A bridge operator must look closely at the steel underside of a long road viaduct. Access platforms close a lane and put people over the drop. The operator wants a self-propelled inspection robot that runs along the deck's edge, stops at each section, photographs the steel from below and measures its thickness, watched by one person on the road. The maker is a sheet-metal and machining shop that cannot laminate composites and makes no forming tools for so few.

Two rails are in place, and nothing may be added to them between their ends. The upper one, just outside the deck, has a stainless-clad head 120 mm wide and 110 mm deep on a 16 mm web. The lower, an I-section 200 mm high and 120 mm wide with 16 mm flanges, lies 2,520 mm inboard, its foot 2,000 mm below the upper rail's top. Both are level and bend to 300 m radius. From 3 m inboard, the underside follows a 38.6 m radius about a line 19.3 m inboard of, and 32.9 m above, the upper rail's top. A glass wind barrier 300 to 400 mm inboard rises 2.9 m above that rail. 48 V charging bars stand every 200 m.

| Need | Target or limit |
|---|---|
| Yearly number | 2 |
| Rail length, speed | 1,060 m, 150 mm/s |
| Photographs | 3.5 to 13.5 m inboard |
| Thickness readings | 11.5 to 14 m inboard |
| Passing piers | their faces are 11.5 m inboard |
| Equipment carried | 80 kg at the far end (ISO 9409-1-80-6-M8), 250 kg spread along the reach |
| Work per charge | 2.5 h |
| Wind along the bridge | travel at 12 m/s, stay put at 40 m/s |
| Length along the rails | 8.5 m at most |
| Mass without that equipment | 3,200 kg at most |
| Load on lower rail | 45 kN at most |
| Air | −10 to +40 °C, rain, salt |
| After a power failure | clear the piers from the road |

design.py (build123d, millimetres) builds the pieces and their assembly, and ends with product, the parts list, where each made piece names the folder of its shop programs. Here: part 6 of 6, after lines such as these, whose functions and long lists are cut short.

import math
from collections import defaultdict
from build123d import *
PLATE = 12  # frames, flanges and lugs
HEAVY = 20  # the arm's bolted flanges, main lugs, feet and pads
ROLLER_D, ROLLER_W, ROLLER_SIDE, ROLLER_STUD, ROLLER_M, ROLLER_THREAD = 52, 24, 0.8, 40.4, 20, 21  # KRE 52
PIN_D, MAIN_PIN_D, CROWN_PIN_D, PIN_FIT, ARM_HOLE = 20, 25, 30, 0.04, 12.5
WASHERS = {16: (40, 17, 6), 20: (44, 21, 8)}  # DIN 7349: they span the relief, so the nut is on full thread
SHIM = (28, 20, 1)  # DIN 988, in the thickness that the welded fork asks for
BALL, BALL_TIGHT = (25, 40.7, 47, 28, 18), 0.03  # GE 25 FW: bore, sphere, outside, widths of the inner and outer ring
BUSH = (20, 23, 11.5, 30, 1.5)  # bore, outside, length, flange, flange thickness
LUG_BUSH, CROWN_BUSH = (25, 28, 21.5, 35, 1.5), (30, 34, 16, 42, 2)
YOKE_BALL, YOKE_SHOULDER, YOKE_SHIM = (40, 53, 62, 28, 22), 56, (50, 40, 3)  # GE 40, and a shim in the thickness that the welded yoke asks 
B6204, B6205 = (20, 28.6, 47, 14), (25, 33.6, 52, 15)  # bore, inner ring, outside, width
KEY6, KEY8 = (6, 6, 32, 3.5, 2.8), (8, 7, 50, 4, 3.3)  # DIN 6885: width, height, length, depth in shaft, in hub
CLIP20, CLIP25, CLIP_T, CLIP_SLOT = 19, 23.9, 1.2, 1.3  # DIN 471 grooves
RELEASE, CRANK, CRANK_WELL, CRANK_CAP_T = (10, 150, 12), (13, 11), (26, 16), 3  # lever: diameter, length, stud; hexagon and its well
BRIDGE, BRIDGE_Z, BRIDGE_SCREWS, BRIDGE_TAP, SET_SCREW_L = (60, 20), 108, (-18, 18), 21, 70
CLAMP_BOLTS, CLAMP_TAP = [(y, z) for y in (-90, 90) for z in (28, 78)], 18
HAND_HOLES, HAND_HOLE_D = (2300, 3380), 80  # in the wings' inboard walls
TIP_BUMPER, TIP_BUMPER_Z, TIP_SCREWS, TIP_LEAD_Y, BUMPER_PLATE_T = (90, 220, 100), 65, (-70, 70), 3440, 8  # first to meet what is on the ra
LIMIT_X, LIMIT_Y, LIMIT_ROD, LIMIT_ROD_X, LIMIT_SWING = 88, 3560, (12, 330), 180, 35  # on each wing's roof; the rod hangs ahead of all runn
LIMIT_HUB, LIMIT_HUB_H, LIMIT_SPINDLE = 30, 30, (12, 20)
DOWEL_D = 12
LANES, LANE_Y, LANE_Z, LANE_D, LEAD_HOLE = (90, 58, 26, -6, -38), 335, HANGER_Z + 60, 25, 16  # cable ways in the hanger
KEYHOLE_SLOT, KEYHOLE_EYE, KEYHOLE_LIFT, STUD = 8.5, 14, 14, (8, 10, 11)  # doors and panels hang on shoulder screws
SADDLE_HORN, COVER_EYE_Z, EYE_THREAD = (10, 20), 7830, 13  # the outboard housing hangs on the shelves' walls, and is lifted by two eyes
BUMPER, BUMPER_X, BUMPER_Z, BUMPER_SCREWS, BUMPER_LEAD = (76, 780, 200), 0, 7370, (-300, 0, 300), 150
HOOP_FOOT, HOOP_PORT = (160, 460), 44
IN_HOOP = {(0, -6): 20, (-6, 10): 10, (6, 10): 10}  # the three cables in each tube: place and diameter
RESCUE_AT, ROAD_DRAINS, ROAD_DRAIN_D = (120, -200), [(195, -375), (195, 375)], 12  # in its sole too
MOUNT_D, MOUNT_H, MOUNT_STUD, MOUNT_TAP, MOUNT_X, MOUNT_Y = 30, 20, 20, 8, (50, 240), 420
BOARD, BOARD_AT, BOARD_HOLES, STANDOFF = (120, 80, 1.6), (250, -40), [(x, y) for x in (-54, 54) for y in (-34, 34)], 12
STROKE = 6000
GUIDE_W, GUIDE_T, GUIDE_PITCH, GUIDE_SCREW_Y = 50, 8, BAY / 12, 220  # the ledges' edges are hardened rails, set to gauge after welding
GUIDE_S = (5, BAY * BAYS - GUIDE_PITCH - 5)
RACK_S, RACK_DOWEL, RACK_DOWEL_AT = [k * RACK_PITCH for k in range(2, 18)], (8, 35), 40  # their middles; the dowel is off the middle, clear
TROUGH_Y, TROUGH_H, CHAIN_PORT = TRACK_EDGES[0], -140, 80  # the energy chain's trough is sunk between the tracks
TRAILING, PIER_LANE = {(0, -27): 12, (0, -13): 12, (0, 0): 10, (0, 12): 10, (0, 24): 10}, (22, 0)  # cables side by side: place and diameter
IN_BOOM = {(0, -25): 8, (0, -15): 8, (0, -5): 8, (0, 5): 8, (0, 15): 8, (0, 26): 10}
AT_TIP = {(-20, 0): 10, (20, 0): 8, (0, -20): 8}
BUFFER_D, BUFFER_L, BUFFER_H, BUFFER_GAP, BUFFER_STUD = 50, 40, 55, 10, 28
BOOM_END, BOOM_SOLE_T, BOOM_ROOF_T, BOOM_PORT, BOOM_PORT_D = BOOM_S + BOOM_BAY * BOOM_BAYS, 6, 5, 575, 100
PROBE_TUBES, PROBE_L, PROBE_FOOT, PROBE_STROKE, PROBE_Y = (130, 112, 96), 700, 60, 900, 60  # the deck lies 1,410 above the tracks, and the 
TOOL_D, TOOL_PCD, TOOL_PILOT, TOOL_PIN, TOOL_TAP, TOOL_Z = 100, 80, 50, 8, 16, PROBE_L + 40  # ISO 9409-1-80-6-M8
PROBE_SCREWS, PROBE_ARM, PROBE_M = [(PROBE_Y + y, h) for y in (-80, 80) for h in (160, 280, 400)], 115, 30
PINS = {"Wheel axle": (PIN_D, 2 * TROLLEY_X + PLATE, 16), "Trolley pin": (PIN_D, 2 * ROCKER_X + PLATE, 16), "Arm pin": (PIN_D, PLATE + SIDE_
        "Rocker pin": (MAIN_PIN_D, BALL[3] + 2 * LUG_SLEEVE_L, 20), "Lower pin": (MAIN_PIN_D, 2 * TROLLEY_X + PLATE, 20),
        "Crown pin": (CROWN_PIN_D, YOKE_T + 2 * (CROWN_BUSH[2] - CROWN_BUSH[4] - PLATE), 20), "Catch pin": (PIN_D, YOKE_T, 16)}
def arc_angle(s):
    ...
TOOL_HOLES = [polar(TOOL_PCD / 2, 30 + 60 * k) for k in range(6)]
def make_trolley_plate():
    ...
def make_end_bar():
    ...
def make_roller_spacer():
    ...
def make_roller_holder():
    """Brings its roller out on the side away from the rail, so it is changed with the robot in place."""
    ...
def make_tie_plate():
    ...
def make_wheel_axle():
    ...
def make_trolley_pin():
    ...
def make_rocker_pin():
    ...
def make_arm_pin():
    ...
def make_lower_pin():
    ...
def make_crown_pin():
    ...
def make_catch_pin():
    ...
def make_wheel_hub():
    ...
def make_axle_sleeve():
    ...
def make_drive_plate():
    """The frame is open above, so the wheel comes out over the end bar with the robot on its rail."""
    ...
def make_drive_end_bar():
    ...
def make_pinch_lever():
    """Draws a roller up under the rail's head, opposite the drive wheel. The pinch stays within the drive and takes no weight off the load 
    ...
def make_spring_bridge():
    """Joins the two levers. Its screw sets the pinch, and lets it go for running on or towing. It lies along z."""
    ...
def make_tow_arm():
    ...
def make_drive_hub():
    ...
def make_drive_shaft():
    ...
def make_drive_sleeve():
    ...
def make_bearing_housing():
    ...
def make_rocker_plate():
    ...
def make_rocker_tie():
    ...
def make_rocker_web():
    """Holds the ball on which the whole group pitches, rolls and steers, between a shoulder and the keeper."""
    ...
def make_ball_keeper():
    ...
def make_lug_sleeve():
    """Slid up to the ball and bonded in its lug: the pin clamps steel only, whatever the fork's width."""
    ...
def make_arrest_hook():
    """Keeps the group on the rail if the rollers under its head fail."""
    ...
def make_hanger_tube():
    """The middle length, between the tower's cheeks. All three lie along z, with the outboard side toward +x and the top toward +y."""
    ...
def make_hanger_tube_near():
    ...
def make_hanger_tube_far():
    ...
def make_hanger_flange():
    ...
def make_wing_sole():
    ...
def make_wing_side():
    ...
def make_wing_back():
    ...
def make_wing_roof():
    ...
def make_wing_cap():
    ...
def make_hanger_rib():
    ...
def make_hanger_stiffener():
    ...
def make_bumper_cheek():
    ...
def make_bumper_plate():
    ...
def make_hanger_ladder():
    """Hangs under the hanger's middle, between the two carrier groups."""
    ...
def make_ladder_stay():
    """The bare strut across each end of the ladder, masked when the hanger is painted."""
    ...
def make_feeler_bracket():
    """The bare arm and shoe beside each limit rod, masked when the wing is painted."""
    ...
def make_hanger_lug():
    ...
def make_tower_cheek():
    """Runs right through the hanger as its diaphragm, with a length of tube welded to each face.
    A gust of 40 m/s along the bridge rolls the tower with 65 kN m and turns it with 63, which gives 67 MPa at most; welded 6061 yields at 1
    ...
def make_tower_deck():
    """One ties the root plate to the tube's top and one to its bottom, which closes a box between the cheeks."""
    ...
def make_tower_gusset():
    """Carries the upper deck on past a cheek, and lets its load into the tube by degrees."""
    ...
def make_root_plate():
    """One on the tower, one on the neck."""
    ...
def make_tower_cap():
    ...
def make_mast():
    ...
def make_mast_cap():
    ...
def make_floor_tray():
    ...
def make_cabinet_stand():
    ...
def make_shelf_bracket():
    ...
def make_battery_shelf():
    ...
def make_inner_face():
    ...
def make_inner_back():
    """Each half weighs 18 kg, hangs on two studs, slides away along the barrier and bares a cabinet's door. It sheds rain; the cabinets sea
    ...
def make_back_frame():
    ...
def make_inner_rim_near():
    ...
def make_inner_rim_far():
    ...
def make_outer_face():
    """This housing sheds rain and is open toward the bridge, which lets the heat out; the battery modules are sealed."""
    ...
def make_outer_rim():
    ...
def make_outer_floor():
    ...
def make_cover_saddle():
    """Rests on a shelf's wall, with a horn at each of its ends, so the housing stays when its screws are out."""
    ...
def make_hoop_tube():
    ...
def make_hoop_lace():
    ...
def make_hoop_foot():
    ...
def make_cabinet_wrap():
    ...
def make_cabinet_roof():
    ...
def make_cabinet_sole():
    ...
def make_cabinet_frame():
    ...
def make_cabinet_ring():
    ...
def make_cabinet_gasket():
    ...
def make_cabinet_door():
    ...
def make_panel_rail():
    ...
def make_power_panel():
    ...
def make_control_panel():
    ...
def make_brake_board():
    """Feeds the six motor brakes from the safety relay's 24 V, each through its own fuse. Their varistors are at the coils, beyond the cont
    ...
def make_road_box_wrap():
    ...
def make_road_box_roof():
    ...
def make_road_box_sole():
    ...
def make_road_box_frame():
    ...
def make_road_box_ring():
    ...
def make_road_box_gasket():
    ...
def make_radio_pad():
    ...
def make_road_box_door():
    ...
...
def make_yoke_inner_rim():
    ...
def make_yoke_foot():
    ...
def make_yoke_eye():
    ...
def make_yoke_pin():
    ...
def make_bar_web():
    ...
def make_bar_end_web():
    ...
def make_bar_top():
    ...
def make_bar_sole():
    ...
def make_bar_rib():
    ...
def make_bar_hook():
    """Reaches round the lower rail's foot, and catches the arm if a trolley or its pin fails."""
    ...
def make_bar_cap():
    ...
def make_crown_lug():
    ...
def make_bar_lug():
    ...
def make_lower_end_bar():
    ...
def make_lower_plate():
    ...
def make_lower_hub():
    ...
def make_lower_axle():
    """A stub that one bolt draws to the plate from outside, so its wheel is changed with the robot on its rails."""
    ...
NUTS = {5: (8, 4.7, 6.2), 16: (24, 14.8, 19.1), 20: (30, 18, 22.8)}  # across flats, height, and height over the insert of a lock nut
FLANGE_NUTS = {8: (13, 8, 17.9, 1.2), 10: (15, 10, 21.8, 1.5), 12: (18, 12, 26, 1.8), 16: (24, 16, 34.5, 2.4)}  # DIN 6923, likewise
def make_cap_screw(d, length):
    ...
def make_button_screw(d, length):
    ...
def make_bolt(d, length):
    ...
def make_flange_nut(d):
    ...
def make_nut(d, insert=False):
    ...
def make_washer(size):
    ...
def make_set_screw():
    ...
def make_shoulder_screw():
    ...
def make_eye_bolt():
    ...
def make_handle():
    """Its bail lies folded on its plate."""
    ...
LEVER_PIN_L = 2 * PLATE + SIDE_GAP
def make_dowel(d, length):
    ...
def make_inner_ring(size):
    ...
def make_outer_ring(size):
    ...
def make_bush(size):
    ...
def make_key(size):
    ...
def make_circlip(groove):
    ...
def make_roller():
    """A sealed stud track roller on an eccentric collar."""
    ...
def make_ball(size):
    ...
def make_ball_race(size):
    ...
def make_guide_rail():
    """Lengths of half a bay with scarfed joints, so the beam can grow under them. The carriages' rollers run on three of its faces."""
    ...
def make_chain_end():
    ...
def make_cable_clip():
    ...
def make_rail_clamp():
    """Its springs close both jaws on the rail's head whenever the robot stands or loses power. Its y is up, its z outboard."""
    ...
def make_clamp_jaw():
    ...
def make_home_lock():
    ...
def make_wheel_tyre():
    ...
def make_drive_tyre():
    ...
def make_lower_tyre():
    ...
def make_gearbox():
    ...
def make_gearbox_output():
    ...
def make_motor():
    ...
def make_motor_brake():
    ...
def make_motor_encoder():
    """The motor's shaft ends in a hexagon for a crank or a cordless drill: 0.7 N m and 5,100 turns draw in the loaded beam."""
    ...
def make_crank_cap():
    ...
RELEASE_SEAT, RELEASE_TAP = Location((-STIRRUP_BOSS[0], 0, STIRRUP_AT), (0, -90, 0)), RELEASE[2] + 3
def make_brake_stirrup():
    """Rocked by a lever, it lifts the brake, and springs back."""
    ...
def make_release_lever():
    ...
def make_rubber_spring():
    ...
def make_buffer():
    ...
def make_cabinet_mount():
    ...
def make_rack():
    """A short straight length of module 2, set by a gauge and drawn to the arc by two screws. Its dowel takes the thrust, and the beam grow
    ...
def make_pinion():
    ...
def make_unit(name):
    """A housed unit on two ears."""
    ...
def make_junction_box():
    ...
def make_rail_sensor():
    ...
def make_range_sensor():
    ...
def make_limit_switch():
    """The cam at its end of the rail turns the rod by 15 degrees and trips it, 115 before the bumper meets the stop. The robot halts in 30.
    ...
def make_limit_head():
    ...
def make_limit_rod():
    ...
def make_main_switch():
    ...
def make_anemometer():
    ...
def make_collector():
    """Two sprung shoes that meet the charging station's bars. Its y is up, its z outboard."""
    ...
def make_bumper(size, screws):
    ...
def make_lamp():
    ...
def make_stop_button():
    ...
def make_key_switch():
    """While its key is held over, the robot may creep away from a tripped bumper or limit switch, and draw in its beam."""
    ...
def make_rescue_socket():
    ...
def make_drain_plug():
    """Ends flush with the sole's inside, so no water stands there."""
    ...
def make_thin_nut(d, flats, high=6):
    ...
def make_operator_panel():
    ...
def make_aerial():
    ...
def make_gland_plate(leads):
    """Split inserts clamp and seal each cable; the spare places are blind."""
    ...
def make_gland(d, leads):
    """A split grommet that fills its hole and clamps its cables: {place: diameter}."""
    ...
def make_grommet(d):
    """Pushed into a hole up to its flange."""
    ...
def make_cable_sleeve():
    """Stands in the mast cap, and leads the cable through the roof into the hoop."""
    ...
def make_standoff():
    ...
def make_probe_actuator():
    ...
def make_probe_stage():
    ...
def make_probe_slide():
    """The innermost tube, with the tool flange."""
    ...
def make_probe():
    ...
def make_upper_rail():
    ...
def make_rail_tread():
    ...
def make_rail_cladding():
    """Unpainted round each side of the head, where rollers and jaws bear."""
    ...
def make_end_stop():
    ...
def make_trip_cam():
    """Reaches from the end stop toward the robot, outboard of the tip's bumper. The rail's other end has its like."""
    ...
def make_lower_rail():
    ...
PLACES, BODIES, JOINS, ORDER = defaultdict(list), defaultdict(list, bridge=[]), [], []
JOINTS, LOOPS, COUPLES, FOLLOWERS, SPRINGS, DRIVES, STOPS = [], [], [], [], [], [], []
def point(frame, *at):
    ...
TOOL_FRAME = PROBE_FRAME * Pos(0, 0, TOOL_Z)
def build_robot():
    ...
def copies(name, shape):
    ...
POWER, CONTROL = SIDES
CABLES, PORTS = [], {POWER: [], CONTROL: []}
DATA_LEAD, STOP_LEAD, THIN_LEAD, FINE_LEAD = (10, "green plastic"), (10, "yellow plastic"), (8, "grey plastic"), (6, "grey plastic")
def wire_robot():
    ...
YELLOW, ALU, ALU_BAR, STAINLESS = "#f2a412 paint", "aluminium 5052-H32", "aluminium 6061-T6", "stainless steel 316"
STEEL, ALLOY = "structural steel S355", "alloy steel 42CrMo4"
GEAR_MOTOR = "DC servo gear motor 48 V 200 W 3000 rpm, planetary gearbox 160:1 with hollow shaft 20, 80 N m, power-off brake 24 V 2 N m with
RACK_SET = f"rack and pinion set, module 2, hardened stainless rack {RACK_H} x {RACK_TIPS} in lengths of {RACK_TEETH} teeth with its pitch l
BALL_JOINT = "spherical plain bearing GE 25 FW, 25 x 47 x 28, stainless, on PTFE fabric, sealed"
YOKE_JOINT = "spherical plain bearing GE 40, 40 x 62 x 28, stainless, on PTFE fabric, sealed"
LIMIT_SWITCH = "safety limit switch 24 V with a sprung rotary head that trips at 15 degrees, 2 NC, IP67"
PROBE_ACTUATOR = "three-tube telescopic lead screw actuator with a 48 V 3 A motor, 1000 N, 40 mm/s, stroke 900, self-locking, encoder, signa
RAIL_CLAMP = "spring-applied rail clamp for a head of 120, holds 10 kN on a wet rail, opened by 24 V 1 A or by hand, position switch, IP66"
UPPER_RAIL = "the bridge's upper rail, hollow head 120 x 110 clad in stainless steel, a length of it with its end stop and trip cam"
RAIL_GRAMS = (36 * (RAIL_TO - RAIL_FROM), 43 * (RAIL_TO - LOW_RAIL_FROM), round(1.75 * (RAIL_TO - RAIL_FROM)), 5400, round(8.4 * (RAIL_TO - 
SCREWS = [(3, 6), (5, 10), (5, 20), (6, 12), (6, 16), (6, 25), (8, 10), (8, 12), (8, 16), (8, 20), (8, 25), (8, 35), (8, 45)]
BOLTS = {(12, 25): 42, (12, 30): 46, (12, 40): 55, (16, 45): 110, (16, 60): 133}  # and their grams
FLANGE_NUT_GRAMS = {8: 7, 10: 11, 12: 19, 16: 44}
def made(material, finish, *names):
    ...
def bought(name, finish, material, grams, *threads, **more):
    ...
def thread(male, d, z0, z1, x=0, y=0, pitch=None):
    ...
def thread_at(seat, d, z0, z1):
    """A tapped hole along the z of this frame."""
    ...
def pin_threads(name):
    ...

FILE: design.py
def pieces():
    return {
        **made(STEEL, "zinc steel", "Trolley plate", "End bar", "Lower end bar", "Roller spacer", "Tie plate", "Drive plate", "Drive end bar", "Tow arm", "Rocker plate", "Rocker tie", "Rocker web",
               "Arrest hook", "Lower plate", "Wheel hub", "Drive hub", "Bearing housing", "Stop bracket", "Roller holder", "Pinch lever", "Spring bridge", "Ball keeper"),
        **made(STEEL, "dark grey paint", "Front cheek", "Rear cheek", "Roller shelf", "Striker", "Front deck", "Rear deck", "Carriage upright", "Chain arm"),
        **made(ALLOY, "nickel", "Drive shaft", "Pinion shaft"),
        **{name: {**pin, "threads": pin_threads(name)} for name, pin in made(STAINLESS, "stainless steel", *PINS).items()},
        **made(STAINLESS, "stainless steel", "Axle sleeve", "Drive sleeve", "Lug sleeve", "Yoke pin", "Lower axle"),
        **made(ALU, YELLOW, "Hanger flange", "Wing sole", "Wing side", "Wing back", "Wing roof", "Wing cap", "Hanger rib", "Hanger stiffener", "Hanger ladder", "Tower cap", "Mast cap",
               "Floor tray", "Cabinet stand", "Shelf bracket", "Battery shelf", "Inner face", "Inner back", "Back frame", "Inner rim near", "Inner rim far", "Outer face", "Outer rim", "Outer floor",
               "Cover saddle", "Neck side", "Neck chin", "Neck back", "Neck throat", "Neck vault", "Neck rib", "Neck collar", "Collar rib", "Beam root web", "Beam middle web", "Beam web", "Beam sole",
               "Beam bulkhead", "Beam cap", "Beam cleat", "Saddle", "Stop pad", "Boom web", "Boom roof", "Boom port roof", "Boom bulkhead",
               "Boom tail cap", "Boom tip plate", "Tail cheek", "Boom pad", "Camera pad", "Yoke arch", "Yoke outer rim", "Yoke inner rim", "Yoke foot"),
        **made(ALU_BAR, YELLOW, "Hanger tube", "Hanger tube near", "Hanger tube far", "Tower cheek", "Tower deck", "Tower gusset", "Hanger lug", "Mast", "Root plate", "Beam flange", "Gusset",
               "Track", "Cross tube", "Tube plug", "Yoke eye", "Bar web", "Bar end web", "Bar top", "Bar sole", "Bar rib", "Bar cap", "Bar hook", "Crown lug", "Bar lug"),
        **made(ALU, "black paint", "Boom sole", "Trough wall", "Trough floor", "Glide ledge", "Chain pad", "Bumper cheek", "Bumper plate"),
        **made(ALU, "#3a2014 paint", "Fin strip"),
        **made(ALU, "light grey paint", "Cabinet wrap", "Cabinet roof", "Cabinet sole", "Cabinet frame", "Cabinet ring", "Cabinet door", "Panel rail",
               "Road box wrap", "Road box roof", "Road box sole", "Road box frame", "Road box ring", "Road box door", "Radio pad"),
        **made(ALU, "grey paint", "Camera hood", "Hood end"),
        **made(ALU, "aluminium", "Feeler bracket", "Ladder stay", "Hoop foot", "Power panel", "Control panel", "Probe plate"),
        **made("aluminium 6063-T6", "aluminium", "Hoop tube", "Hoop lace"),
        **made(ALU_BAR, "aluminium", "Pinion column", "Lower hub"),
        **made("foam", "black foam", "Cabinet gasket", "Road box gasket"),  # closed-cell EPDM
        **made("acrylic", "clear", "Camera pane"),
        **made("FR4", "green", "Brake board"),
        **{f"Screw M{d}x{length}": {"bought": f"ISO4762 M{d}x{length}", "finish": "stainless steel"} for d, length in SCREWS},
        **{f"Button screw M6x{length}": {"bought": f"ISO7380 M6x{length}", "finish": "stainless steel"} for length in (8, 10, 16)},
        "Button screw M10x16": {"bought": "ISO7380 M10x16", "finish": YELLOW},
        **{f"Bolt M{d}x{length}": bought(f"hexagon flange bolt DIN 6921 M{d} x {length}, class 8.8, zinc flake", "zinc steel", "steel", grams, thread(True, d, 0, -length)) for (d, length), grams in BOLTS.items()},
        **{f"Flange nut M{d}": bought(f"serrated flange nut DIN 6923 M{d}, class 8, zinc flake", "zinc steel", "steel", grams, thread(False, d, 0, FLANGE_NUTS[d][1])) for d, grams in FLANGE_NUT_GRAMS.items()},
        **{f"Lock nut M{m}": bought(f"lock nut ISO 7040 M{m}, full height, stainless A4", "stainless steel", "stainless steel", grams, thread(False, m, 0, NUTS[m][1])) for m, grams in ((16, 37), (20, 70))},
        **{f"Washer M{m}": bought(f"thick washer DIN 7349 for M{m}, stainless A4", "stainless steel", "stainless steel", grams) for m, grams in ((16, 48), (20, 74))},
        "Lock nut M5": {"bought": "ISO7040 M5"}, "Thin nut M16": {"bought": "ISO4035 M16"}, "Set screw": {"bought": f"ISO4017 M16x{SET_SCREW_L}", "finish": "stainless steel"},
        "Dowel": {"bought": f"ISO2338 {DOWEL_D}x{2 * HEAVY}"}, "Lever pin": {"bought": f"ISO2338 {PIN_D}x{LEVER_PIN_L}", "finish": "stainless steel"},
        "Rack dowel": {"bought": f"ISO2338 {RACK_DOWEL[0]}x{RACK_DOWEL[1]}", "finish": "stainless steel"},
        "Yoke shim": bought("pack of shim rings DIN 988 40 x 50, stainless, 1 to 5 as needed", "stainless steel", "stainless steel", 17),
        "Shim": bought("shim ring DIN 988 20 x 28, stainless, 0.1 to 2 as needed", "stainless steel", "stainless steel", 2.4),
        "Shoulder screw": bought("shoulder screw ISO 7379 8 x 10, M6, stainless", "stainless steel", "stainless steel", 11, thread(True, 6, 0, -STUD[2])),
        "Eye bolt": bought("eye bolt DIN580 M8, 140 kg, stainless A2", "stainless steel", "stainless steel", 47, thread(True, 8, 0, -EYE_THREAD)),
        "Handle": bought("weld-on folding handle 120 x 70", "aluminium", ALU, 130),
        "Roller nut": bought("all-metal lock nut M20 x 1.5, 30 across flats", "zinc steel", "steel", 65, thread(False, ROLLER_M, 0, NUTS[ROLLER_M][1], pitch=1.5)),
        "Ball inner ring": bought(BALL_JOINT, "chrome", "stainless steel", 120), "Ball outer ring": bought(BALL_JOINT, "bright steel", "stainless steel", 80),
        "Yoke ball inner ring": bought(YOKE_JOINT, "chrome", "stainless steel", 165), "Yoke ball outer ring": bought(YOKE_JOINT, "bright steel", "stainless steel", 160),
        # Both sizes of ball bearing are sealed on both sides (2RS); balls and seals are not drawn
        "Wheel bearing inner ring": {"bought": "BEARING 6204"}, "Wheel bearing outer ring": {"bought": "BEARING 6204"},
        "Shaft bearing inner ring": {"bought": "BEARING 6205"}, "Shaft bearing outer ring": {"bought": "BEARING 6205"},
        "Pivot bush": bought("flanged plain bush 20 x 23 x 11.5, flange 30, steel, bronze and PTFE", "tin", "steel", 12),
        "Lug bush": bought("flanged plain bush 25 x 28 x 21.5, flange 35, steel, bronze and PTFE", "tin", "steel", 24),
        "Crown bush": bought("flanged plain bush 30 x 34 x 16, flange 42, steel, bronze and PTFE", "tin", "steel", 32),
        "Key 6": bought("parallel key DIN6885 A 6 x 6 x 32, steel C45", "bright steel", "steel C45", 8.7),
        "Key 8": bought("parallel key DIN6885 A 8 x 7 x 50, steel C45", "bright steel", "steel C45", 21),
        "Circlip 20": bought("shaft circlip DIN 471 20 x 1.2, groove 19 x 1.3", "blackened spring steel", "spring steel", 1.3, flexible=True),
        "Circlip 25": bought("shaft circlip DIN 471 25 x 1.2, groove 23.9 x 1.3", "blackened spring steel", "spring steel", 1.8, flexible=True),
        "Guide roller": bought("eccentric stud track roller KRE 52, 52 x 24, crowned, corrosion-proof, sealed needle bearing, stud M20 x 1.5, 15 kN", "dark grey steel", "bearing steel", 490,
                               thread(True, ROLLER_M, ROLLER_THREAD - ROLLER_STUD, -ROLLER_STUD, pitch=1.5)),
        "Guide rail": bought(f"hardened and ground stainless flat guide rail {GUIDE_W} x {GUIDE_T}, drilled, {GUIDE_S[1] - GUIDE_S[0]:.0f} in all", "dark grey steel", "stainless steel 420", 35000),
        "Chain end": bought("end bracket with strain relief for a gliding energy chain 92 x 42, R 100", "black plastic", "PA6-GF30", 105),
        "Cable clip": bought("bonded cable clip 20 x 20 for a cable of 6, weatherproof", "black plastic", "PA6", 2.3),
        "Rail clamp": bought(RAIL_CLAMP, "zinc steel", "steel", 13600, *[thread(False, 12, 0, CLAMP_TAP, x, y) for x, y in CLAMP_BOLTS]),
        "Clamp jaw": bought(RAIL_CLAMP, "dark grey steel", "steel", 1300),
        "Wheel tyre": bought("bonded polyurethane tyre 120 x 62, bore 100, 95 Shore A", "black plastic", "polyurethane", 260),
        "Drive tyre": bought("bonded polyurethane tyre 160 x 70, bore 130, 85 Shore A", "black plastic", "polyurethane", 580),
        "Lower tyre": bought("bonded polyurethane tyre 150 x 50, bore 126, 95 Shore A, 6.5 kN", "black plastic", "polyurethane", 310),
        "Gearbox": bought(GEAR_MOTOR, "dark grey paint", "steel", 4300), "Gearbox output": bought(GEAR_MOTOR, "bright steel", "steel", 300),
        "Motor": bought(GEAR_MOTOR, "black paint", "steel", 2900), "Motor brake": bought(GEAR_MOTOR, "black paint", "steel", 1000), "Motor encoder": bought(GEAR_MOTOR, "aluminium", "aluminium", 300),
        "Brake stirrup": bought(GEAR_MOTOR, "zinc steel", "steel", 120, thread_at(RELEASE_SEAT, 8, 0, -RELEASE_TAP)), "Crank cap": bought(GEAR_MOTOR, "aluminium", "aluminium", 4),
        "Release lever": bought("screw-in hand release lever 150 with an M8 end, for the motor's brake", "zinc steel", "steel", 190, thread(True, 8, 0, -RELEASE[2])),
        "Rack": bought(RACK_SET, "dark grey steel", "stainless steel", 1630), "Pinion": bought(RACK_SET, "bright steel", "stainless steel", 650),
        "Rubber spring": bought("hollow rubber spring 75 x 68 with steel end plates, stud M12, squeezed to 55 by 2.2 kN", "black rubber", "rubber CR", 450, thread(True, 12, 0, -PLATE)),
        "Buffer": bought("rubber stop buffer 50 x 40, stud M10 x 28", "black rubber", "rubber CR", 130, thread(True, 10, 0, -BUFFER_STUD)),
        "Cabinet mount": bought("rubber mount 30 x 20, M8 stud and tapped hole", "black rubber", "steel and rubber", 45, thread(True, 8, 0, -MOUNT_STUD), thread(False, 8, MOUNT_H, MOUNT_H - MOUNT_TAP)),
        "Battery module": bought("lithium titanate battery module 48 V 30 Ah with 15 A fuse, protection and thermistor, keyed plugs, IP67, -40 to 60 C", "#27405e paint", "steel", 29000),
        "Servo drive": bought("DC servo drive 48 V 15 A peak with input fuse, brake contact, safe torque off, safe direction and safely limited speed", "dark grey plastic", "aluminium", 900),
        "Contactor": bought("two-pole DC contactor 48 V 100 A, coil 24 V", "black plastic", "PA6", 600),
        "Isolator": bought("two-pole battery isolator 80 V with 63 A fuses and shrouded terminals", "red plastic", "PA6", 1100),
        "Main switch": bought("two-pole battery switch 80 V 100 A with a lockable handle and an auxiliary contact, IP67", "red plastic", "PA6", 900),
        "Converter": bought("DC converter 48 V to 24 V 25 A with input fuse and current limit", "aluminium", "aluminium", 1700),
        "Battery manager": bought("battery management unit 48 V with charge switch 60 A, 63 A fuse, isolated bus and shrouded terminals", "black plastic", "aluminium", 900),
        "PLC": bought("PLC 24 V with motion control", "dark grey plastic", "PC-ABS", 1200),
        "IO station": bought("I/O station 24 V, 32 inputs, 16 outputs with electronic fuses", "grey plastic", "PC-ABS", 900),
        "Safety relay": bought("configurable safety relay 24 V 6 A with eight two-channel inputs and a safe bus", "yellow plastic", "PA6", 650),
        "Rescue relay": bought("eight-pole changeover relay unit 48 V 16 A, coil 24 V", "grey plastic", "PA6", 600),
        "Rescue socket": bought("keyed panel socket 22 mm, 5 poles 60 V 20 A, with a screw cap, IP67", "black plastic", "PA6", 35, thread(True, 22, 0, -16, pitch=1.5)),
        "Key switch": bought("key switch 22 mm, 24 V, spring return, 2 NO, IP66", "black plastic", "PA6", 75, thread(True, 22, 0, -16, pitch=1.5)),
        "Vision computer": bought("fanless vision computer 24 V 120 W", "black paint", "aluminium", 5200),
        "Network switch": bought("industrial Ethernet switch 24 V, 8 ports with PoE", "#27405e paint", "aluminium", 900),
        "Accelerometer": bought("three-axis accelerometer 24 V", "aluminium", "aluminium", 150),
        "Wireless unit": bought("dual-radio wireless client with three-port switch, PoE 24 V, IP67", "dark grey paint", "aluminium", 1100),
        "Operator panel": bought("operator panel 7 inch 24 V, IP66", "black plastic", "PC-ABS", 1200),
        "Stop button": bought("emergency stop button 22 mm, 40 mm head, twist release, 2 NC, IP66", "red plastic", "PA6", 56, thread(True, 22, 0, -16, pitch=1.5)),
        "Lamp": bought("panel signal lamp 22 mm, LED, 24 V, lens 56, IP66", "#e8d8c0 plastic", "PC", 60, thread(True, 22, 0, -16, pitch=1.5)),
        "Panel nut": bought("panel nut M22 x 1.5", "grey plastic", "PA6", 4, thread(False, 22, 0, 6, pitch=1.5)),
        "Aerial": bought("rod aerial 2.4 and 5 GHz, stud M12 with a sealing ring, IP67", "light grey plastic", "glass fibre", 200, thread(True, 12, 0, -14)),
        "Anemometer": bought("ultrasonic anemometer 24 V, IP66", "dark grey plastic", "ASA", 600),
        "Beacon": bought("warning beacon 24 V, LED, IP66", "#f2a412 plastic", "PC", 350),
        "Rail sensor": bought("laser distance sensor 24 V, 30 m, in a weather housing", "black paint", "aluminium", 2400),
        "Range sensor": bought("laser distance sensor 24 V, 10 m, IP67", "black paint", "aluminium", 600),
        "Home lock": bought("solenoid shot bolt 30, 15 kN, 24 V 1 A with position switch, IP67", "zinc steel", "steel", 5600),
        "Limit switch": bought(LIMIT_SWITCH, "black paint", "aluminium", 480),
        "Limit head": bought(LIMIT_SWITCH, "aluminium", "aluminium", 55, thread_at(Rot(0, 90, 0), LIMIT_ROD[0], LIMIT_HUB / 2, -LIMIT_HUB / 2)),
        "Limit rod": bought("lever rod 12 x 330 with an M12 end", "aluminium", "aluminium", 104, thread(True, LIMIT_ROD[0], LIMIT_HUB / 2, -LIMIT_ROD[0])),
        "Stop station": bought("emergency stop station 24 V, 40 mm head, 2 NC, IP66", "dark grey plastic", "PC", 300),
        "Tip bumper": bought("pressure-sensitive safety bumper 220 x 100 x 90, 2 channels", "black plastic", "polyurethane on aluminium", 800, *[thread(False, 6, 0, 12, y=u) for u in TIP_SCREWS]),
        "Bumper": bought("pressure-sensitive safety bumper 780 x 200 x 76, 2 channels", "black plastic", "polyurethane on aluminium", 4500, *[thread(False, 6, 0, 12, y=u) for u in BUMPER_SCREWS]),
        "Junction box": bought("stainless junction box 250 x 280 x 100 with terminals and glands, IP66", "stainless steel", "stainless steel", 5500),
        "Carriage box": bought("junction box 200 x 220 x 90 with terminals, fuses and Ethernet switch, IP66", "grey paint", "aluminium", 3200),
        "Collector": bought("sprung charging collector, 2 poles, 60 V 100 A", "light grey plastic", "PA6 and copper", 5000),
        **{word + " gland plate": bought("split cable gland plate 460 x 100 with 24 sealing inserts and strain relief, IP66", "black plastic", "PA6", 480) for word in ("Power", "Control")},
        **{name: bought(f"split cable gland {d} x 12 with strain relief", "black rubber", "rubber EPDM", round(0.012 * d * d))
           for name, d in (("Trough gland", CHAIN_PORT), ("Tail gland", CHAIN_PORT), ("Tip gland", CHAIN_PORT), ("Camera gland", BOOM_PORT_D), ("Hoop gland", HOOP_PORT))},
        "Anemometer gland": bought(f"push-in sealing cable gland {LEAD_HOLE} x 12 for a cable of 6, IP67", "black rubber", "rubber EPDM", 3),
        "Drain plug": bought(f"push-in drain and breather plug {ROAD_DRAIN_D} for a wall of 3, IP66", "black rubber", "rubber EPDM", 2),
        "Hand hole plug": bought(f"push-in blind grommet {HAND_HOLE_D} x 12", "black rubber", "rubber EPDM", 80),
        f"Grommet {LANE_D}": bought(f"push-in cable grommet {LANE_D} x 12", "black rubber", "rubber EPDM", 3),
        "Cable sleeve": bought("push-in cable bush 44 x 27", "black plastic", "PA6", 13),
        "Standoff": bought("hexagon standoff M3 x 12, male-female, brass", "brass", "brass", 2.4, thread(True, 3, 0, -5), thread(False, 3, STANDOFF, STANDOFF - 7)),
        "Colour camera": bought("colour camera 12 MP with lens and ring light, 24 V, IP67", "black paint", "aluminium", 1500),
        "Depth camera": bought("3D camera with projector, 24 V, IP67", "dark grey paint", "aluminium", 2200),
        "Spectral camera": bought("multispectral camera with lens, 24 V, IP67", "#27405e paint", "aluminium", 1600),
        "Probe actuator": bought(PROBE_ACTUATOR, "aluminium", "aluminium", 10000), "Probe stage": bought(PROBE_ACTUATOR, "aluminium", "aluminium", 5000),
        "Probe slide": bought(PROBE_ACTUATOR, "aluminium", "aluminium", 4500, *[thread(False, 8, TOOL_Z, TOOL_Z - TOOL_TAP, x, y) for x, y in TOOL_HOLES]),
        "Probe": bought("sprung, self-aligning, dry-coupled ultrasonic thickness probe M30, 24 V", "red paint", "stainless steel", 500, thread(True, PROBE_M, 0, -40, pitch=1.5)),
        "Probe nut": bought("lock nut M30 x 1.5", "stainless steel", "stainless steel", 25, thread(False, PROBE_M, 0, 6, pitch=1.5)),
        "Upper rail": bought(UPPER_RAIL, "light grey paint", "steel", RAIL_GRAMS[0]), "Rail tread": bought(UPPER_RAIL, "stainless steel", "stainless steel", RAIL_GRAMS[2]),
        "End stop": bought(UPPER_RAIL, "light grey paint", "steel", RAIL_GRAMS[3]), "Rail cladding": bought(UPPER_RAIL, "stainless steel", "stainless steel", RAIL_GRAMS[4] / 2),
        "Trip cam": bought(UPPER_RAIL, "light grey paint", "steel", RAIL_GRAMS[5]),
        "Lower rail": bought("the bridge's lower rail, I 200 x 120, a length of it", "grey paint", "steel", RAIL_GRAMS[1]),
    }


if __name__ == "__main__":
    build_robot()
    wire_robot()
    assembly = Compound(children=[
        *copies("Hanger tube", make_hanger_tube()),  # Hanger tube
        *copies("Hanger tube near", make_hanger_tube_near()),  # Hanger tube near
        *copies("Hanger tube far", make_hanger_tube_far()),  # Hanger tube far
        *copies("Tower cheek", make_tower_cheek()),  # Tower cheek
        *copies("Tower deck", make_tower_deck()),  # Tower deck
        *copies("Tower gusset", make_tower_gusset()),  # Tower gusset
        *copies("Root plate", make_root_plate()),  # Root plate
        *copies("Tower cap", make_tower_cap()),  # Tower cap
        *copies("Mast", make_mast()),  # Mast
        *copies("Mast cap", make_mast_cap()),  # Mast cap
        *copies("Hanger ladder", make_hanger_ladder()),  # Hanger ladder
        *copies("Ladder stay", make_ladder_stay()),  # Ladder stay
        *copies("Hanger flange", make_hanger_flange()),  # Hanger flange
        *copies("Hanger rib", make_hanger_rib()),  # Hanger rib
        *copies("Hanger stiffener", make_hanger_stiffener()),  # Hanger stiffener
        *copies("Shelf bracket", make_shelf_bracket()),  # Shelf bracket
        *copies("Battery shelf", make_battery_shelf()),  # Battery shelf
        *copies("Floor tray", make_floor_tray()),  # Floor tray
        *copies("Cabinet stand", make_cabinet_stand()),  # Cabinet stand
        *copies("Wing sole", make_wing_sole()),  # Wing sole
        *copies("Wing back", make_wing_back()),  # Wing back
        *copies("Wing side", make_wing_side()),  # Wing side
        *copies("Wing roof", make_wing_roof()),  # Wing roof
        *copies("Wing cap", make_wing_cap()),  # Wing cap
        *copies("Hanger lug", make_hanger_lug()),  # Hanger lug
        *copies("Feeler bracket", make_feeler_bracket()),  # Feeler bracket
        *copies("Bumper cheek", make_bumper_cheek()),  # Bumper cheek
        *copies("Bumper plate", make_bumper_plate()),  # Bumper plate
        *copies("Grommet 25", make_grommet(LANE_D)),  # Grommet 25
        *copies("Hand hole plug", make_gland(HAND_HOLE_D, {})),  # Hand hole plug
        *copies("Rail sensor", make_rail_sensor()),  # Rail sensor
        *copies("Screw M6x12", make_cap_screw(6, 12)),  # Screw M6x12
        *copies("Beacon", make_unit("Beacon")),  # Beacon
        *copies("Tip bumper", make_bumper(TIP_BUMPER, TIP_SCREWS)),  # Tip bumper
        *copies("Stop station", make_unit("Stop station")),  # Stop station
        *copies("Eye bolt", make_eye_bolt()),  # Eye bolt
        *copies("Limit switch", make_limit_switch()),  # Limit switch
        *copies("Limit head", make_limit_head()),  # Limit head
        *copies("Limit rod", make_limit_rod()),  # Limit rod
        *copies("Bolt M12x40", make_bolt(12, 40)),  # Bolt M12x40
        *copies("Flange nut M12", make_flange_nut(12)),  # Flange nut M12
        *copies("Home lock", make_home_lock()),  # Home lock
        *copies("Rocker plate", make_rocker_plate()),  # Rocker plate
        *copies("Arrest hook", make_arrest_hook()),  # Arrest hook
        *copies("Rocker tie", make_rocker_tie()),  # Rocker tie
        *copies("Rocker web", make_rocker_web()),  # Rocker web
        *copies("Ball inner ring", make_ball(BALL)),  # Ball inner ring
        *copies("Ball outer ring", make_ball_race(BALL)),  # Ball outer ring
        *copies("Ball keeper", make_ball_keeper()),  # Ball keeper
        *copies("Rail clamp", make_rail_clamp()),  # Rail clamp
        *copies("Clamp jaw", make_clamp_jaw()),  # Clamp jaw
        *copies("Collector", make_collector()),  # Collector
        *copies("Screw M8x20", make_cap_screw(8, 20)),  # Screw M8x20
        *copies("Junction box", make_junction_box()),  # Junction box
        *copies("Screw M8x16", make_cap_screw(8, 16)),  # Screw M8x16
        *copies("End bar", make_end_bar()),  # End bar

        *copies("Trolley plate", make_trolley_plate()),  # Trolley plate
        *copies("Tie plate", make_tie_plate()),  # Tie plate
        *copies("Pivot bush", make_bush(BUSH)),  # Pivot bush
        *copies("Roller spacer", make_roller_spacer()),  # Roller spacer
        *copies("Guide roller", make_roller()),  # Guide roller
        *copies("Roller nut", make_nut(ROLLER_M)),  # Roller nut
        *copies("Roller holder", make_roller_holder()),  # Roller holder
        *copies("Wheel hub", make_wheel_hub()),  # Wheel hub
        *copies("Wheel tyre", make_wheel_tyre()),  # Wheel tyre
        *copies("Wheel bearing inner ring", make_inner_ring(B6204)),  # Wheel bearing inner ring
        *copies("Wheel bearing outer ring", make_outer_ring(B6204)),  # Wheel bearing outer ring
        *copies("Axle sleeve", make_axle_sleeve()),  # Axle sleeve
        *copies("Shim", make_washer(SHIM)),  # Shim
        *copies("Wheel axle", make_wheel_axle()),  # Wheel axle
        *copies("Washer M16", make_washer(WASHERS[16])),  # Washer M16
        *copies("Lock nut M16", make_nut(16, insert=True)),  # Lock nut M16
        *copies("Trolley pin", make_trolley_pin()),  # Trolley pin
        *copies("Drive plate", make_drive_plate()),  # Drive plate
        *copies("Drive end bar", make_drive_end_bar()),  # Drive end bar
        *copies("Drive hub", make_drive_hub()),  # Drive hub
        *copies("Drive tyre", make_drive_tyre()),  # Drive tyre
        *copies("Drive shaft", make_drive_shaft()),  # Drive shaft
        *copies("Key 8", make_key(KEY8)),  # Key 8
        *copies("Drive sleeve", make_drive_sleeve()),  # Drive sleeve
        *copies("Shaft bearing inner ring", make_inner_ring(B6205)),  # Shaft bearing inner ring
        *copies("Shaft bearing outer ring", make_outer_ring(B6205)),  # Shaft bearing outer ring
        *copies("Bearing housing", make_bearing_housing()),  # Bearing housing
        *copies("Screw M8x35", make_cap_screw(8, 35)),  # Screw M8x35
        *copies("Tow arm", make_tow_arm()),  # Tow arm
        *copies("Bolt M12x25", make_bolt(12, 25)),  # Bolt M12x25
        *copies("Key 6", make_key(KEY6)),  # Key 6
        *copies("Gearbox", make_gearbox()),  # Gearbox
        *copies("Motor", make_motor()),  # Motor
        *copies("Motor brake", make_motor_brake()),  # Motor brake
        *copies("Brake stirrup", make_brake_stirrup()),  # Brake stirrup
        *copies("Motor encoder", make_motor_encoder()),  # Motor encoder
        *copies("Crank cap", make_crank_cap()),  # Crank cap
        *copies("Gearbox output", make_gearbox_output()),  # Gearbox output
        *copies("Screw M8x45", make_cap_screw(8, 45)),  # Screw M8x45
        *copies("Rubber spring", make_rubber_spring()),  # Rubber spring
        *copies("Pinch lever", make_pinch_lever()),  # Pinch lever
        *copies("Lever pin", make_dowel(PIN_D, LEVER_PIN_L)),  # Lever pin
        *copies("Spring bridge", make_spring_bridge()),  # Spring bridge
        *copies("Set screw", make_set_screw()),  # Set screw
        *copies("Thin nut M16", make_thin_nut(16, NUTS[16][0], 8)),  # Thin nut M16
        *copies("Arm pin", make_arm_pin()),  # Arm pin
        *copies("Rocker pin", make_rocker_pin()),  # Rocker pin
        *copies("Lug sleeve", make_lug_sleeve()),  # Lug sleeve
        *copies("Washer M20", make_washer(WASHERS[20])),  # Washer M20
        *copies("Lock nut M20", make_nut(20, insert=True)),  # Lock nut M20
        *copies("Neck side", make_neck_side()),  # Neck side
        *copies("Neck throat", make_neck_throat()),  # Neck throat
        *copies("Neck vault", make_neck_vault()),  # Neck vault
        *copies("Neck chin", make_neck_chin()),  # Neck chin
        *copies("Neck back", make_neck_back()),  # Neck back
        *copies("Neck rib", make_neck_rib()),  # Neck rib
        *copies("Neck collar", make_neck_collar()),  # Neck collar
        *copies("Collar rib", make_collar_rib()),  # Collar rib
        *copies("Button screw M10x16", make_button_screw(10, 16)),  # Button screw M10x16
        *copies("Beam flange", make_beam_flange()),  # Beam flange
        *copies("Dowel", make_dowel(DOWEL_D, 2 * HEAVY)),  # Dowel
        *copies("Bolt M16x45", make_bolt(16, 45)),  # Bolt M16x45
        *copies("Bolt M16x60", make_bolt(16, 60)),  # Bolt M16x60
        *copies("Flange nut M16", make_flange_nut(16)),  # Flange nut M16
        *copies("Beam sole", make_beam_sole()),  # Beam sole
        *copies("Beam root web", make_beam_root_web()),  # Beam root web
        *copies("Beam middle web", make_beam_middle_web()),  # Beam middle web
        *copies("Beam web", make_beam_web()),  # Beam web
        *copies("Beam bulkhead", make_beam_bulkhead()),  # Beam bulkhead
        *copies("Track", make_track()),  # Track
        *copies("Gusset", make_gusset()),  # Gusset
        *copies("Beam cleat", make_beam_cleat()),  # Beam cleat
        *copies("Trough wall", make_trough_wall()),  # Trough wall
        *copies("Trough floor", make_trough_floor()),  # Trough floor
        *copies("Glide ledge", make_glide_ledge()),  # Glide ledge
        *copies("Chain pad", make_chain_pad()),  # Chain pad
        *copies("Chain end", make_chain_end()),  # Chain end
        *copies("Cable clip", make_cable_clip()),  # Cable clip
        *copies("Stop pad", make_stop_pad()),  # Stop pad
        *copies("Beam cap", make_beam_cap()),  # Beam cap
        *copies("Fin strip", make_fin_strip()),  # Fin strip
        *copies("Saddle", make_saddle()),  # Saddle
        *copies("Cross tube", make_cross_tube()),  # Cross tube
        *copies("Tube plug", make_tube_plug()),  # Tube plug
        *copies("Yoke ball inner ring", make_ball(YOKE_BALL)),  # Yoke ball inner ring
        *copies("Yoke ball outer ring", make_ball_race(YOKE_BALL)),  # Yoke ball outer ring
        *copies("Guide rail", make_guide_rail()),  # Guide rail
        *copies("Rack", make_rack()),  # Rack
        *copies("Rack dowel", make_dowel(*RACK_DOWEL)),  # Rack dowel
        *copies("Screw M6x25", make_cap_screw(6, 25)),  # Screw M6x25
        *copies("Trough gland", make_gland(CHAIN_PORT, {**TRAILING, PIER_LANE: FINE_LEAD[0]})),  # Trough gland
        *copies("Range sensor", make_range_sensor()),  # Range sensor
        *copies("Stop bracket", make_stop_bracket()),  # Stop bracket
        *copies("Buffer", make_buffer()),  # Buffer
        *copies("Flange nut M10", make_flange_nut(10)),  # Flange nut M10
        *copies("Bolt M12x30", make_bolt(12, 30)),  # Bolt M12x30
        *copies("Boom sole", make_boom_sole()),  # Boom sole
        *copies("Boom web", make_boom_web()),  # Boom web
        *copies("Boom bulkhead", make_boom_bulkhead()),  # Boom bulkhead
        *copies("Boom port roof", make_boom_port_roof()),  # Boom port roof
        *copies("Boom roof", make_boom_roof()),  # Boom roof
        *copies("Boom tail cap", make_boom_tail_cap()),  # Boom tail cap
        *copies("Boom tip plate", make_boom_tip_plate()),  # Boom tip plate
        *copies("Tail cheek", make_tail_cheek()),  # Tail cheek
        *copies("Boom pad", make_boom_pad()),  # Boom pad
        *copies("Camera pad", make_camera_pad()),  # Camera pad
        *copies("Tail gland", make_gland(CHAIN_PORT, IN_BOOM)),  # Tail gland
        *copies("Tip gland", make_gland(CHAIN_PORT, AT_TIP)),  # Tip gland
        *copies("Rear deck", make_rear_deck()),  # Rear deck
        *copies("Rear cheek", make_rear_cheek()),  # Rear cheek
        *copies("Striker", make_striker()),  # Striker
        *copies("Roller shelf", make_roller_shelf()),  # Roller shelf
        *copies("Carriage upright", make_carriage_upright()),  # Carriage upright
        *copies("Chain arm", make_chain_arm()),  # Chain arm
        *copies("Pinion column", make_pinion_column()),  # Pinion column
        *copies("Pinion shaft", make_pinion_shaft()),  # Pinion shaft
        *copies("Circlip 25", make_circlip(CLIP25)),  # Circlip 25
        *copies("Screw M8x25", make_cap_screw(8, 25)),  # Screw M8x25
        *copies("Pinion", make_pinion()),  # Pinion
        *copies("Circlip 20", make_circlip(CLIP20)),  # Circlip 20
        *copies("Release lever", make_release_lever()),  # Release lever
        *copies("Carriage box", make_unit("Carriage box")),  # Carriage box
        *copies("Screw M8x12", make_cap_screw(8, 12)),  # Screw M8x12
        *copies("Front deck", make_front_deck()),  # Front deck
        *copies("Front cheek", make_front_cheek()),  # Front cheek
        *copies("Camera gland", make_gland(BOOM_PORT_D, {(0, 0): THIN_LEAD[0]})),  # Camera gland
        *copies("Colour camera", make_unit("Colour camera")),  # Colour camera
        *copies("Screw M5x10", make_cap_screw(5, 10)),  # Screw M5x10
        *copies("Depth camera", make_unit("Depth camera")),  # Depth camera
        *copies("Spectral camera", make_unit("Spectral camera")),  # Spectral camera
        *copies("Camera hood", make_camera_hood()),  # Camera hood
        *copies("Hood end", make_hood_end()),  # Hood end
        *copies("Camera pane", make_camera_pane()),  # Camera pane
        *copies("Button screw M6x8", make_button_screw(6, 8)),  # Button screw M6x8
        *copies("Probe actuator", make_probe_actuator()),  # Probe actuator
        *copies("Probe stage", make_probe_stage()),  # Probe stage
        *copies("Probe slide", make_probe_slide()),  # Probe slide
        *copies("Probe plate", make_probe_plate()),  # Probe plate
        *copies("Screw M6x16", make_cap_screw(6, 16)),  # Screw M6x16
        *copies("Probe", make_probe()),  # Probe
        *copies("Probe nut", make_thin_nut(PROBE_M, 36)),  # Probe nut
        *copies("Yoke arch", make_yoke_arch()),  # Yoke arch
        *copies("Yoke inner rim", make_yoke_inner_rim()),  # Yoke inner rim
        *copies("Yoke outer rim", make_yoke_outer_rim()),  # Yoke outer rim
        *copies("Yoke foot", make_yoke_foot()),  # Yoke foot
        *copies("Yoke eye", make_yoke_eye()),  # Yoke eye
        *copies("Yoke shim", make_washer(YOKE_SHIM)),  # Yoke shim
        *copies("Yoke pin", make_yoke_pin()),  # Yoke pin
        *copies("Bar web", make_bar_web()),  # Bar web
        *copies("Bar end web", make_bar_end_web()),  # Bar end web
        *copies("Bar sole", make_bar_sole()),  # Bar sole
        *copies("Bar top", make_bar_top()),  # Bar top
        *copies("Bar cap", make_bar_cap()),  # Bar cap
        *copies("Bar rib", make_bar_rib()),  # Bar rib
        *copies("Bar hook", make_bar_hook()),  # Bar hook
        *copies("Bar lug", make_bar_lug()),  # Bar lug
        *copies("Crown lug", make_crown_lug()),  # Crown lug
        *copies("Lug bush", make_bush(LUG_BUSH)),  # Lug bush
        *copies("Crown bush", make_bush(CROWN_BUSH)),  # Crown bush
        *copies("Lower plate", make_lower_plate()),  # Lower plate
        *copies("Lower end bar", make_lower_end_bar()),  # Lower end bar
        *copies("Lower hub", make_lower_hub()),  # Lower hub
        *copies("Lower tyre", make_lower_tyre()),  # Lower tyre
        *copies("Lower axle", make_lower_axle()),  # Lower axle
        *copies("Lower pin", make_lower_pin()),  # Lower pin
        *copies("Crown pin", make_crown_pin()),  # Crown pin
        *copies("Catch pin", make_catch_pin()),  # Catch pin
        *copies("Cabinet wrap", make_cabinet_wrap()),  # Cabinet wrap
        *copies("Panel rail", make_panel_rail()),  # Panel rail
        *copies("Cabinet sole", make_cabinet_sole()),  # Cabinet sole
        *copies("Cabinet roof", make_cabinet_roof()),  # Cabinet roof
        *copies("Cabinet frame", make_cabinet_frame()),  # Cabinet frame
        *copies("Power gland plate", make_gland_plate(PORTS[POWER])),  # Power gland plate
        *copies("Screw M5x20", make_cap_screw(5, 20)),  # Screw M5x20
        *copies("Lock nut M5", make_nut(5, insert=True)),  # Lock nut M5
        *copies("Cabinet mount", make_cabinet_mount()),  # Cabinet mount
        *copies("Screw M8x10", make_cap_screw(8, 10)),  # Screw M8x10
        *copies("Control gland plate", make_gland_plate(PORTS[CONTROL])),  # Control gland plate
        *copies("Inner rim near", make_inner_rim_near()),  # Inner rim near
        *copies("Inner rim far", make_inner_rim_far()),  # Inner rim far
        *copies("Back frame", make_back_frame()),  # Back frame
        *copies("Inner face", make_inner_face()),  # Inner face
        *copies("Lamp", make_lamp()),  # Lamp
        *copies("Panel nut", make_thin_nut(22, 28)),  # Panel nut
        *copies("Bumper", make_bumper(BUMPER, BUMPER_SCREWS)),  # Bumper
        *copies("Button screw M6x10", make_button_screw(6, 10)),  # Button screw M6x10
        *copies("Battery module", make_unit("Battery module")),  # Battery module
        *copies("Flange nut M8", make_flange_nut(8)),  # Flange nut M8
        *copies("Outer rim", make_outer_rim()),  # Outer rim
        *copies("Outer face", make_outer_face()),  # Outer face
        *copies("Outer floor", make_outer_floor()),  # Outer floor
        *copies("Cover saddle", make_cover_saddle()),  # Cover saddle
        *copies("Cable sleeve", make_cable_sleeve()),  # Cable sleeve
        *copies("Hoop tube", make_hoop_tube()),  # Hoop tube
        *copies("Hoop lace", make_hoop_lace()),  # Hoop lace
        *copies("Hoop foot", make_hoop_foot()),  # Hoop foot
        *copies("Road box wrap", make_road_box_wrap()),  # Road box wrap
        *copies("Radio pad", make_radio_pad()),  # Radio pad
        *copies("Road box sole", make_road_box_sole()),  # Road box sole
        *copies("Road box roof", make_road_box_roof()),  # Road box roof
        *copies("Road box frame", make_road_box_frame()),  # Road box frame
        *copies("Wireless unit", make_unit("Wireless unit")),  # Wireless unit
        *copies("Aerial", make_aerial()),  # Aerial
        *copies("Anemometer", make_anemometer()),  # Anemometer
        *copies("Hoop gland", make_gland(HOOP_PORT, IN_HOOP)),  # Hoop gland
        *copies("Anemometer gland", make_gland(LEAD_HOLE, {(0, 0): FINE_LEAD[0]})),  # Anemometer gland
        *copies("Drain plug", make_drain_plug()),  # Drain plug
        *copies("Rescue socket", make_rescue_socket()),  # Rescue socket
        *copies("Main switch", make_main_switch()),  # Main switch
        *copies("Road box door", make_road_box_door()),  # Road box door
        *copies("Road box ring", make_road_box_ring()),  # Road box ring
        *copies("Road box gasket", make_road_box_gasket()),  # Road box gasket
        *copies("Handle", make_handle()),  # Handle
        *copies("Shoulder screw", make_shoulder_screw()),  # Shoulder screw
        *copies("Operator panel", make_operator_panel()),  # Operator panel
        *copies("Stop button", make_stop_button()),  # Stop button
        *copies("Key switch", make_key_switch()),  # Key switch
        *copies("Button screw M6x16", make_button_screw(6, 16)),  # Button screw M6x16
        *copies("Power panel", make_power_panel()),  # Power panel
        *copies("Servo drive", make_unit("Servo drive")),  # Servo drive
        *copies("Contactor", make_unit("Contactor")),  # Contactor
        *copies("Isolator", make_unit("Isolator")),  # Isolator
        *copies("Converter", make_unit("Converter")),  # Converter
        *copies("Battery manager", make_unit("Battery manager")),  # Battery manager
        *copies("Rescue relay", make_unit("Rescue relay")),  # Rescue relay
        *copies("Standoff", make_standoff()),  # Standoff
        *copies("Brake board", make_brake_board()),  # Brake board
        *copies("Screw M3x6", make_cap_screw(3, 6)),  # Screw M3x6
        *copies("Cabinet door", make_cabinet_door()),  # Cabinet door
        *copies("Cabinet ring", make_cabinet_ring()),  # Cabinet ring
        *copies("Cabinet gasket", make_cabinet_gasket()),  # Cabinet gasket
        *copies("Inner back", make_inner_back()),  # Inner back
        *copies("Control panel", make_control_panel()),  # Control panel
        *copies("PLC", make_unit("PLC")),  # PLC
        *copies("IO station", make_unit("IO station")),  # IO station
        *copies("Safety relay", make_unit("Safety relay")),  # Safety relay
        *copies("Vision computer", make_unit("Vision computer")),  # Vision computer
        *copies("Network switch", make_unit("Network switch")),  # Network switch
        *copies("Accelerometer", make_unit("Accelerometer")),  # Accelerometer
        *copies("Upper rail", make_upper_rail()),  # Upper rail
        *copies("Rail tread", make_rail_tread()),  # Rail tread
        *copies("Rail cladding", make_rail_cladding()),  # Rail cladding
        *copies("End stop", make_end_stop()),  # End stop
        *copies("Trip cam", make_trip_cam()),  # Trip cam
        *copies("Lower rail", make_lower_rail()),  # Lower rail
    ])

    product = {
        "name": "Bridge underdeck inspection robot",
        "yearly": 2,
        "pieces": pieces(),
        "bodies": dict(BODIES),
        "joins": JOINS,
        "joints": JOINTS,
        "stops": STOPS,
        "loops": LOOPS,
        "couples": COUPLES,
        "followers": FOLLOWERS,
        "springs": SPRINGS,
        "drives": DRIVES,
        "tools": [{"on": "Probe slide-1", "at": point(TOOL_FRAME, 0, 0, 0), "payload_kg": 80}],
        # 48 V rail: eight battery modules in parallel (240 Ah), each with its 15 A fuse. The battery manager charges them from the collectors at up to 60 A, and ends on the isolator's battery side.
        # From there batteries and charge go the one way to every load: through the isolator's 63 A fuses and the main switch under the road-side box, to the first contactor and the converter.
        # Locked off, that switch cuts off all loads from both, and its auxiliary contact opens the charge switch too. Its cables and links are 16 mm2 for 90 C, good for 80 A.
        # Drive rail, 48 V, 39 A rated and 65 A peak: through two contactors in series to seven servo drives, each with its own fuse.
        # 24 V rail: the 25 A converter feeds the carriage box, and the I/O station, whose fused outputs feed the rest of the control cabinet, sensors and lamps.
        # Travel motors, 6 A each: drives 1 to 4, by hybrid cables (power, brake, encoder) inside the hanger to the junction boxes on the rockers.
        # Extension motors, 6 A each, and probe column, 3 A: drives 5 to 7, by hybrid cables down the neck, along the trough and through the energy chain to the carriage box.
        # Rescue, from the road, with the main switch locked off: a hold-to-run service battery of 48 V and 24 V at the socket under the road-side box pulls the rescue relay over,
        # which takes both extension motors and their brakes off drives 5 and 6 and feeds them directly. Before that, a second such relay takes the probe column off drive 7 and lowers it, at 3 A at most. A brake that still holds is lifted by its lever, and the motor is cranked at its hexagon.
        # Brakes, 24 V and 0.5 A each: from the safety relay through the brake board's six fuses to each drive's brake contact.
        # Rail clamps, 24 V and 1 A each: two outputs of the I/O station, which the safety relay feeds. They are drawn open, and close at each halt.
        # Safety relay, two channels and a lead for each input: the stop button and the key switch (in the hoop's near tube), each stop station, each housing bumper, and each tip's limit switch with its bumper.
        # Any stop, bumper or limit switch drops both contactors' coils, which cuts all seven drives, and the supply of brakes and clamps.
        # The held key mutes one end's bumpers and limit switch, never a stop. The safe bus then keeps the drives to 20 mm/s, away from that end or drawing in.
        # Rail sensors with the beacons, pier sensors, lamps, home lock and accelerometer: the I/O station. The drives and the battery manager hang on the PLC's bus.
        # Cameras, deck sensor and probe: the carriage box, which the trailing data and 24 V cables reach. Their leads lie on the moving beam's sole, and its glands come out for a hand.
        # Wireless unit with aerials, operator panel and anemometer: the network switch, by the cable in the hoop's far tube, which also powers them. There are no fans.
        "cables": CABLES,
        # 80 kg on the tool flange, and 250 kg of equipment spread along the moving beam, given at its camera pads
        "carries": [{"on": ["Probe slide-1"], "newtons": 800}, {"on": ["Camera pad-1", "Camera pad-2", "Camera pad-3"], "newtons": 2450}],
        "order": ORDER,
        "show": [{"move": {"travel": 1800}, "seconds": 1.5}, {"move": {"extension": arc_angle(STROKE)}, "seconds": 2}, {"move": {"probe": PROBE_STROKE}, "seconds": 0.7},
                 {"move": {"probe": 0}, "seconds": 0.5}, {"move": {"extension": 0}, "seconds": 1.5}, {"move": {"travel": 0}, "seconds": 1}],
        "stands": False,
        "mounted": ["Upper rail-1", "Lower rail-1"],
        "spec": {"grams": 2800000 + sum(RAIL_GRAMS), "volts": 48, "run_hours": 2.5},
    }
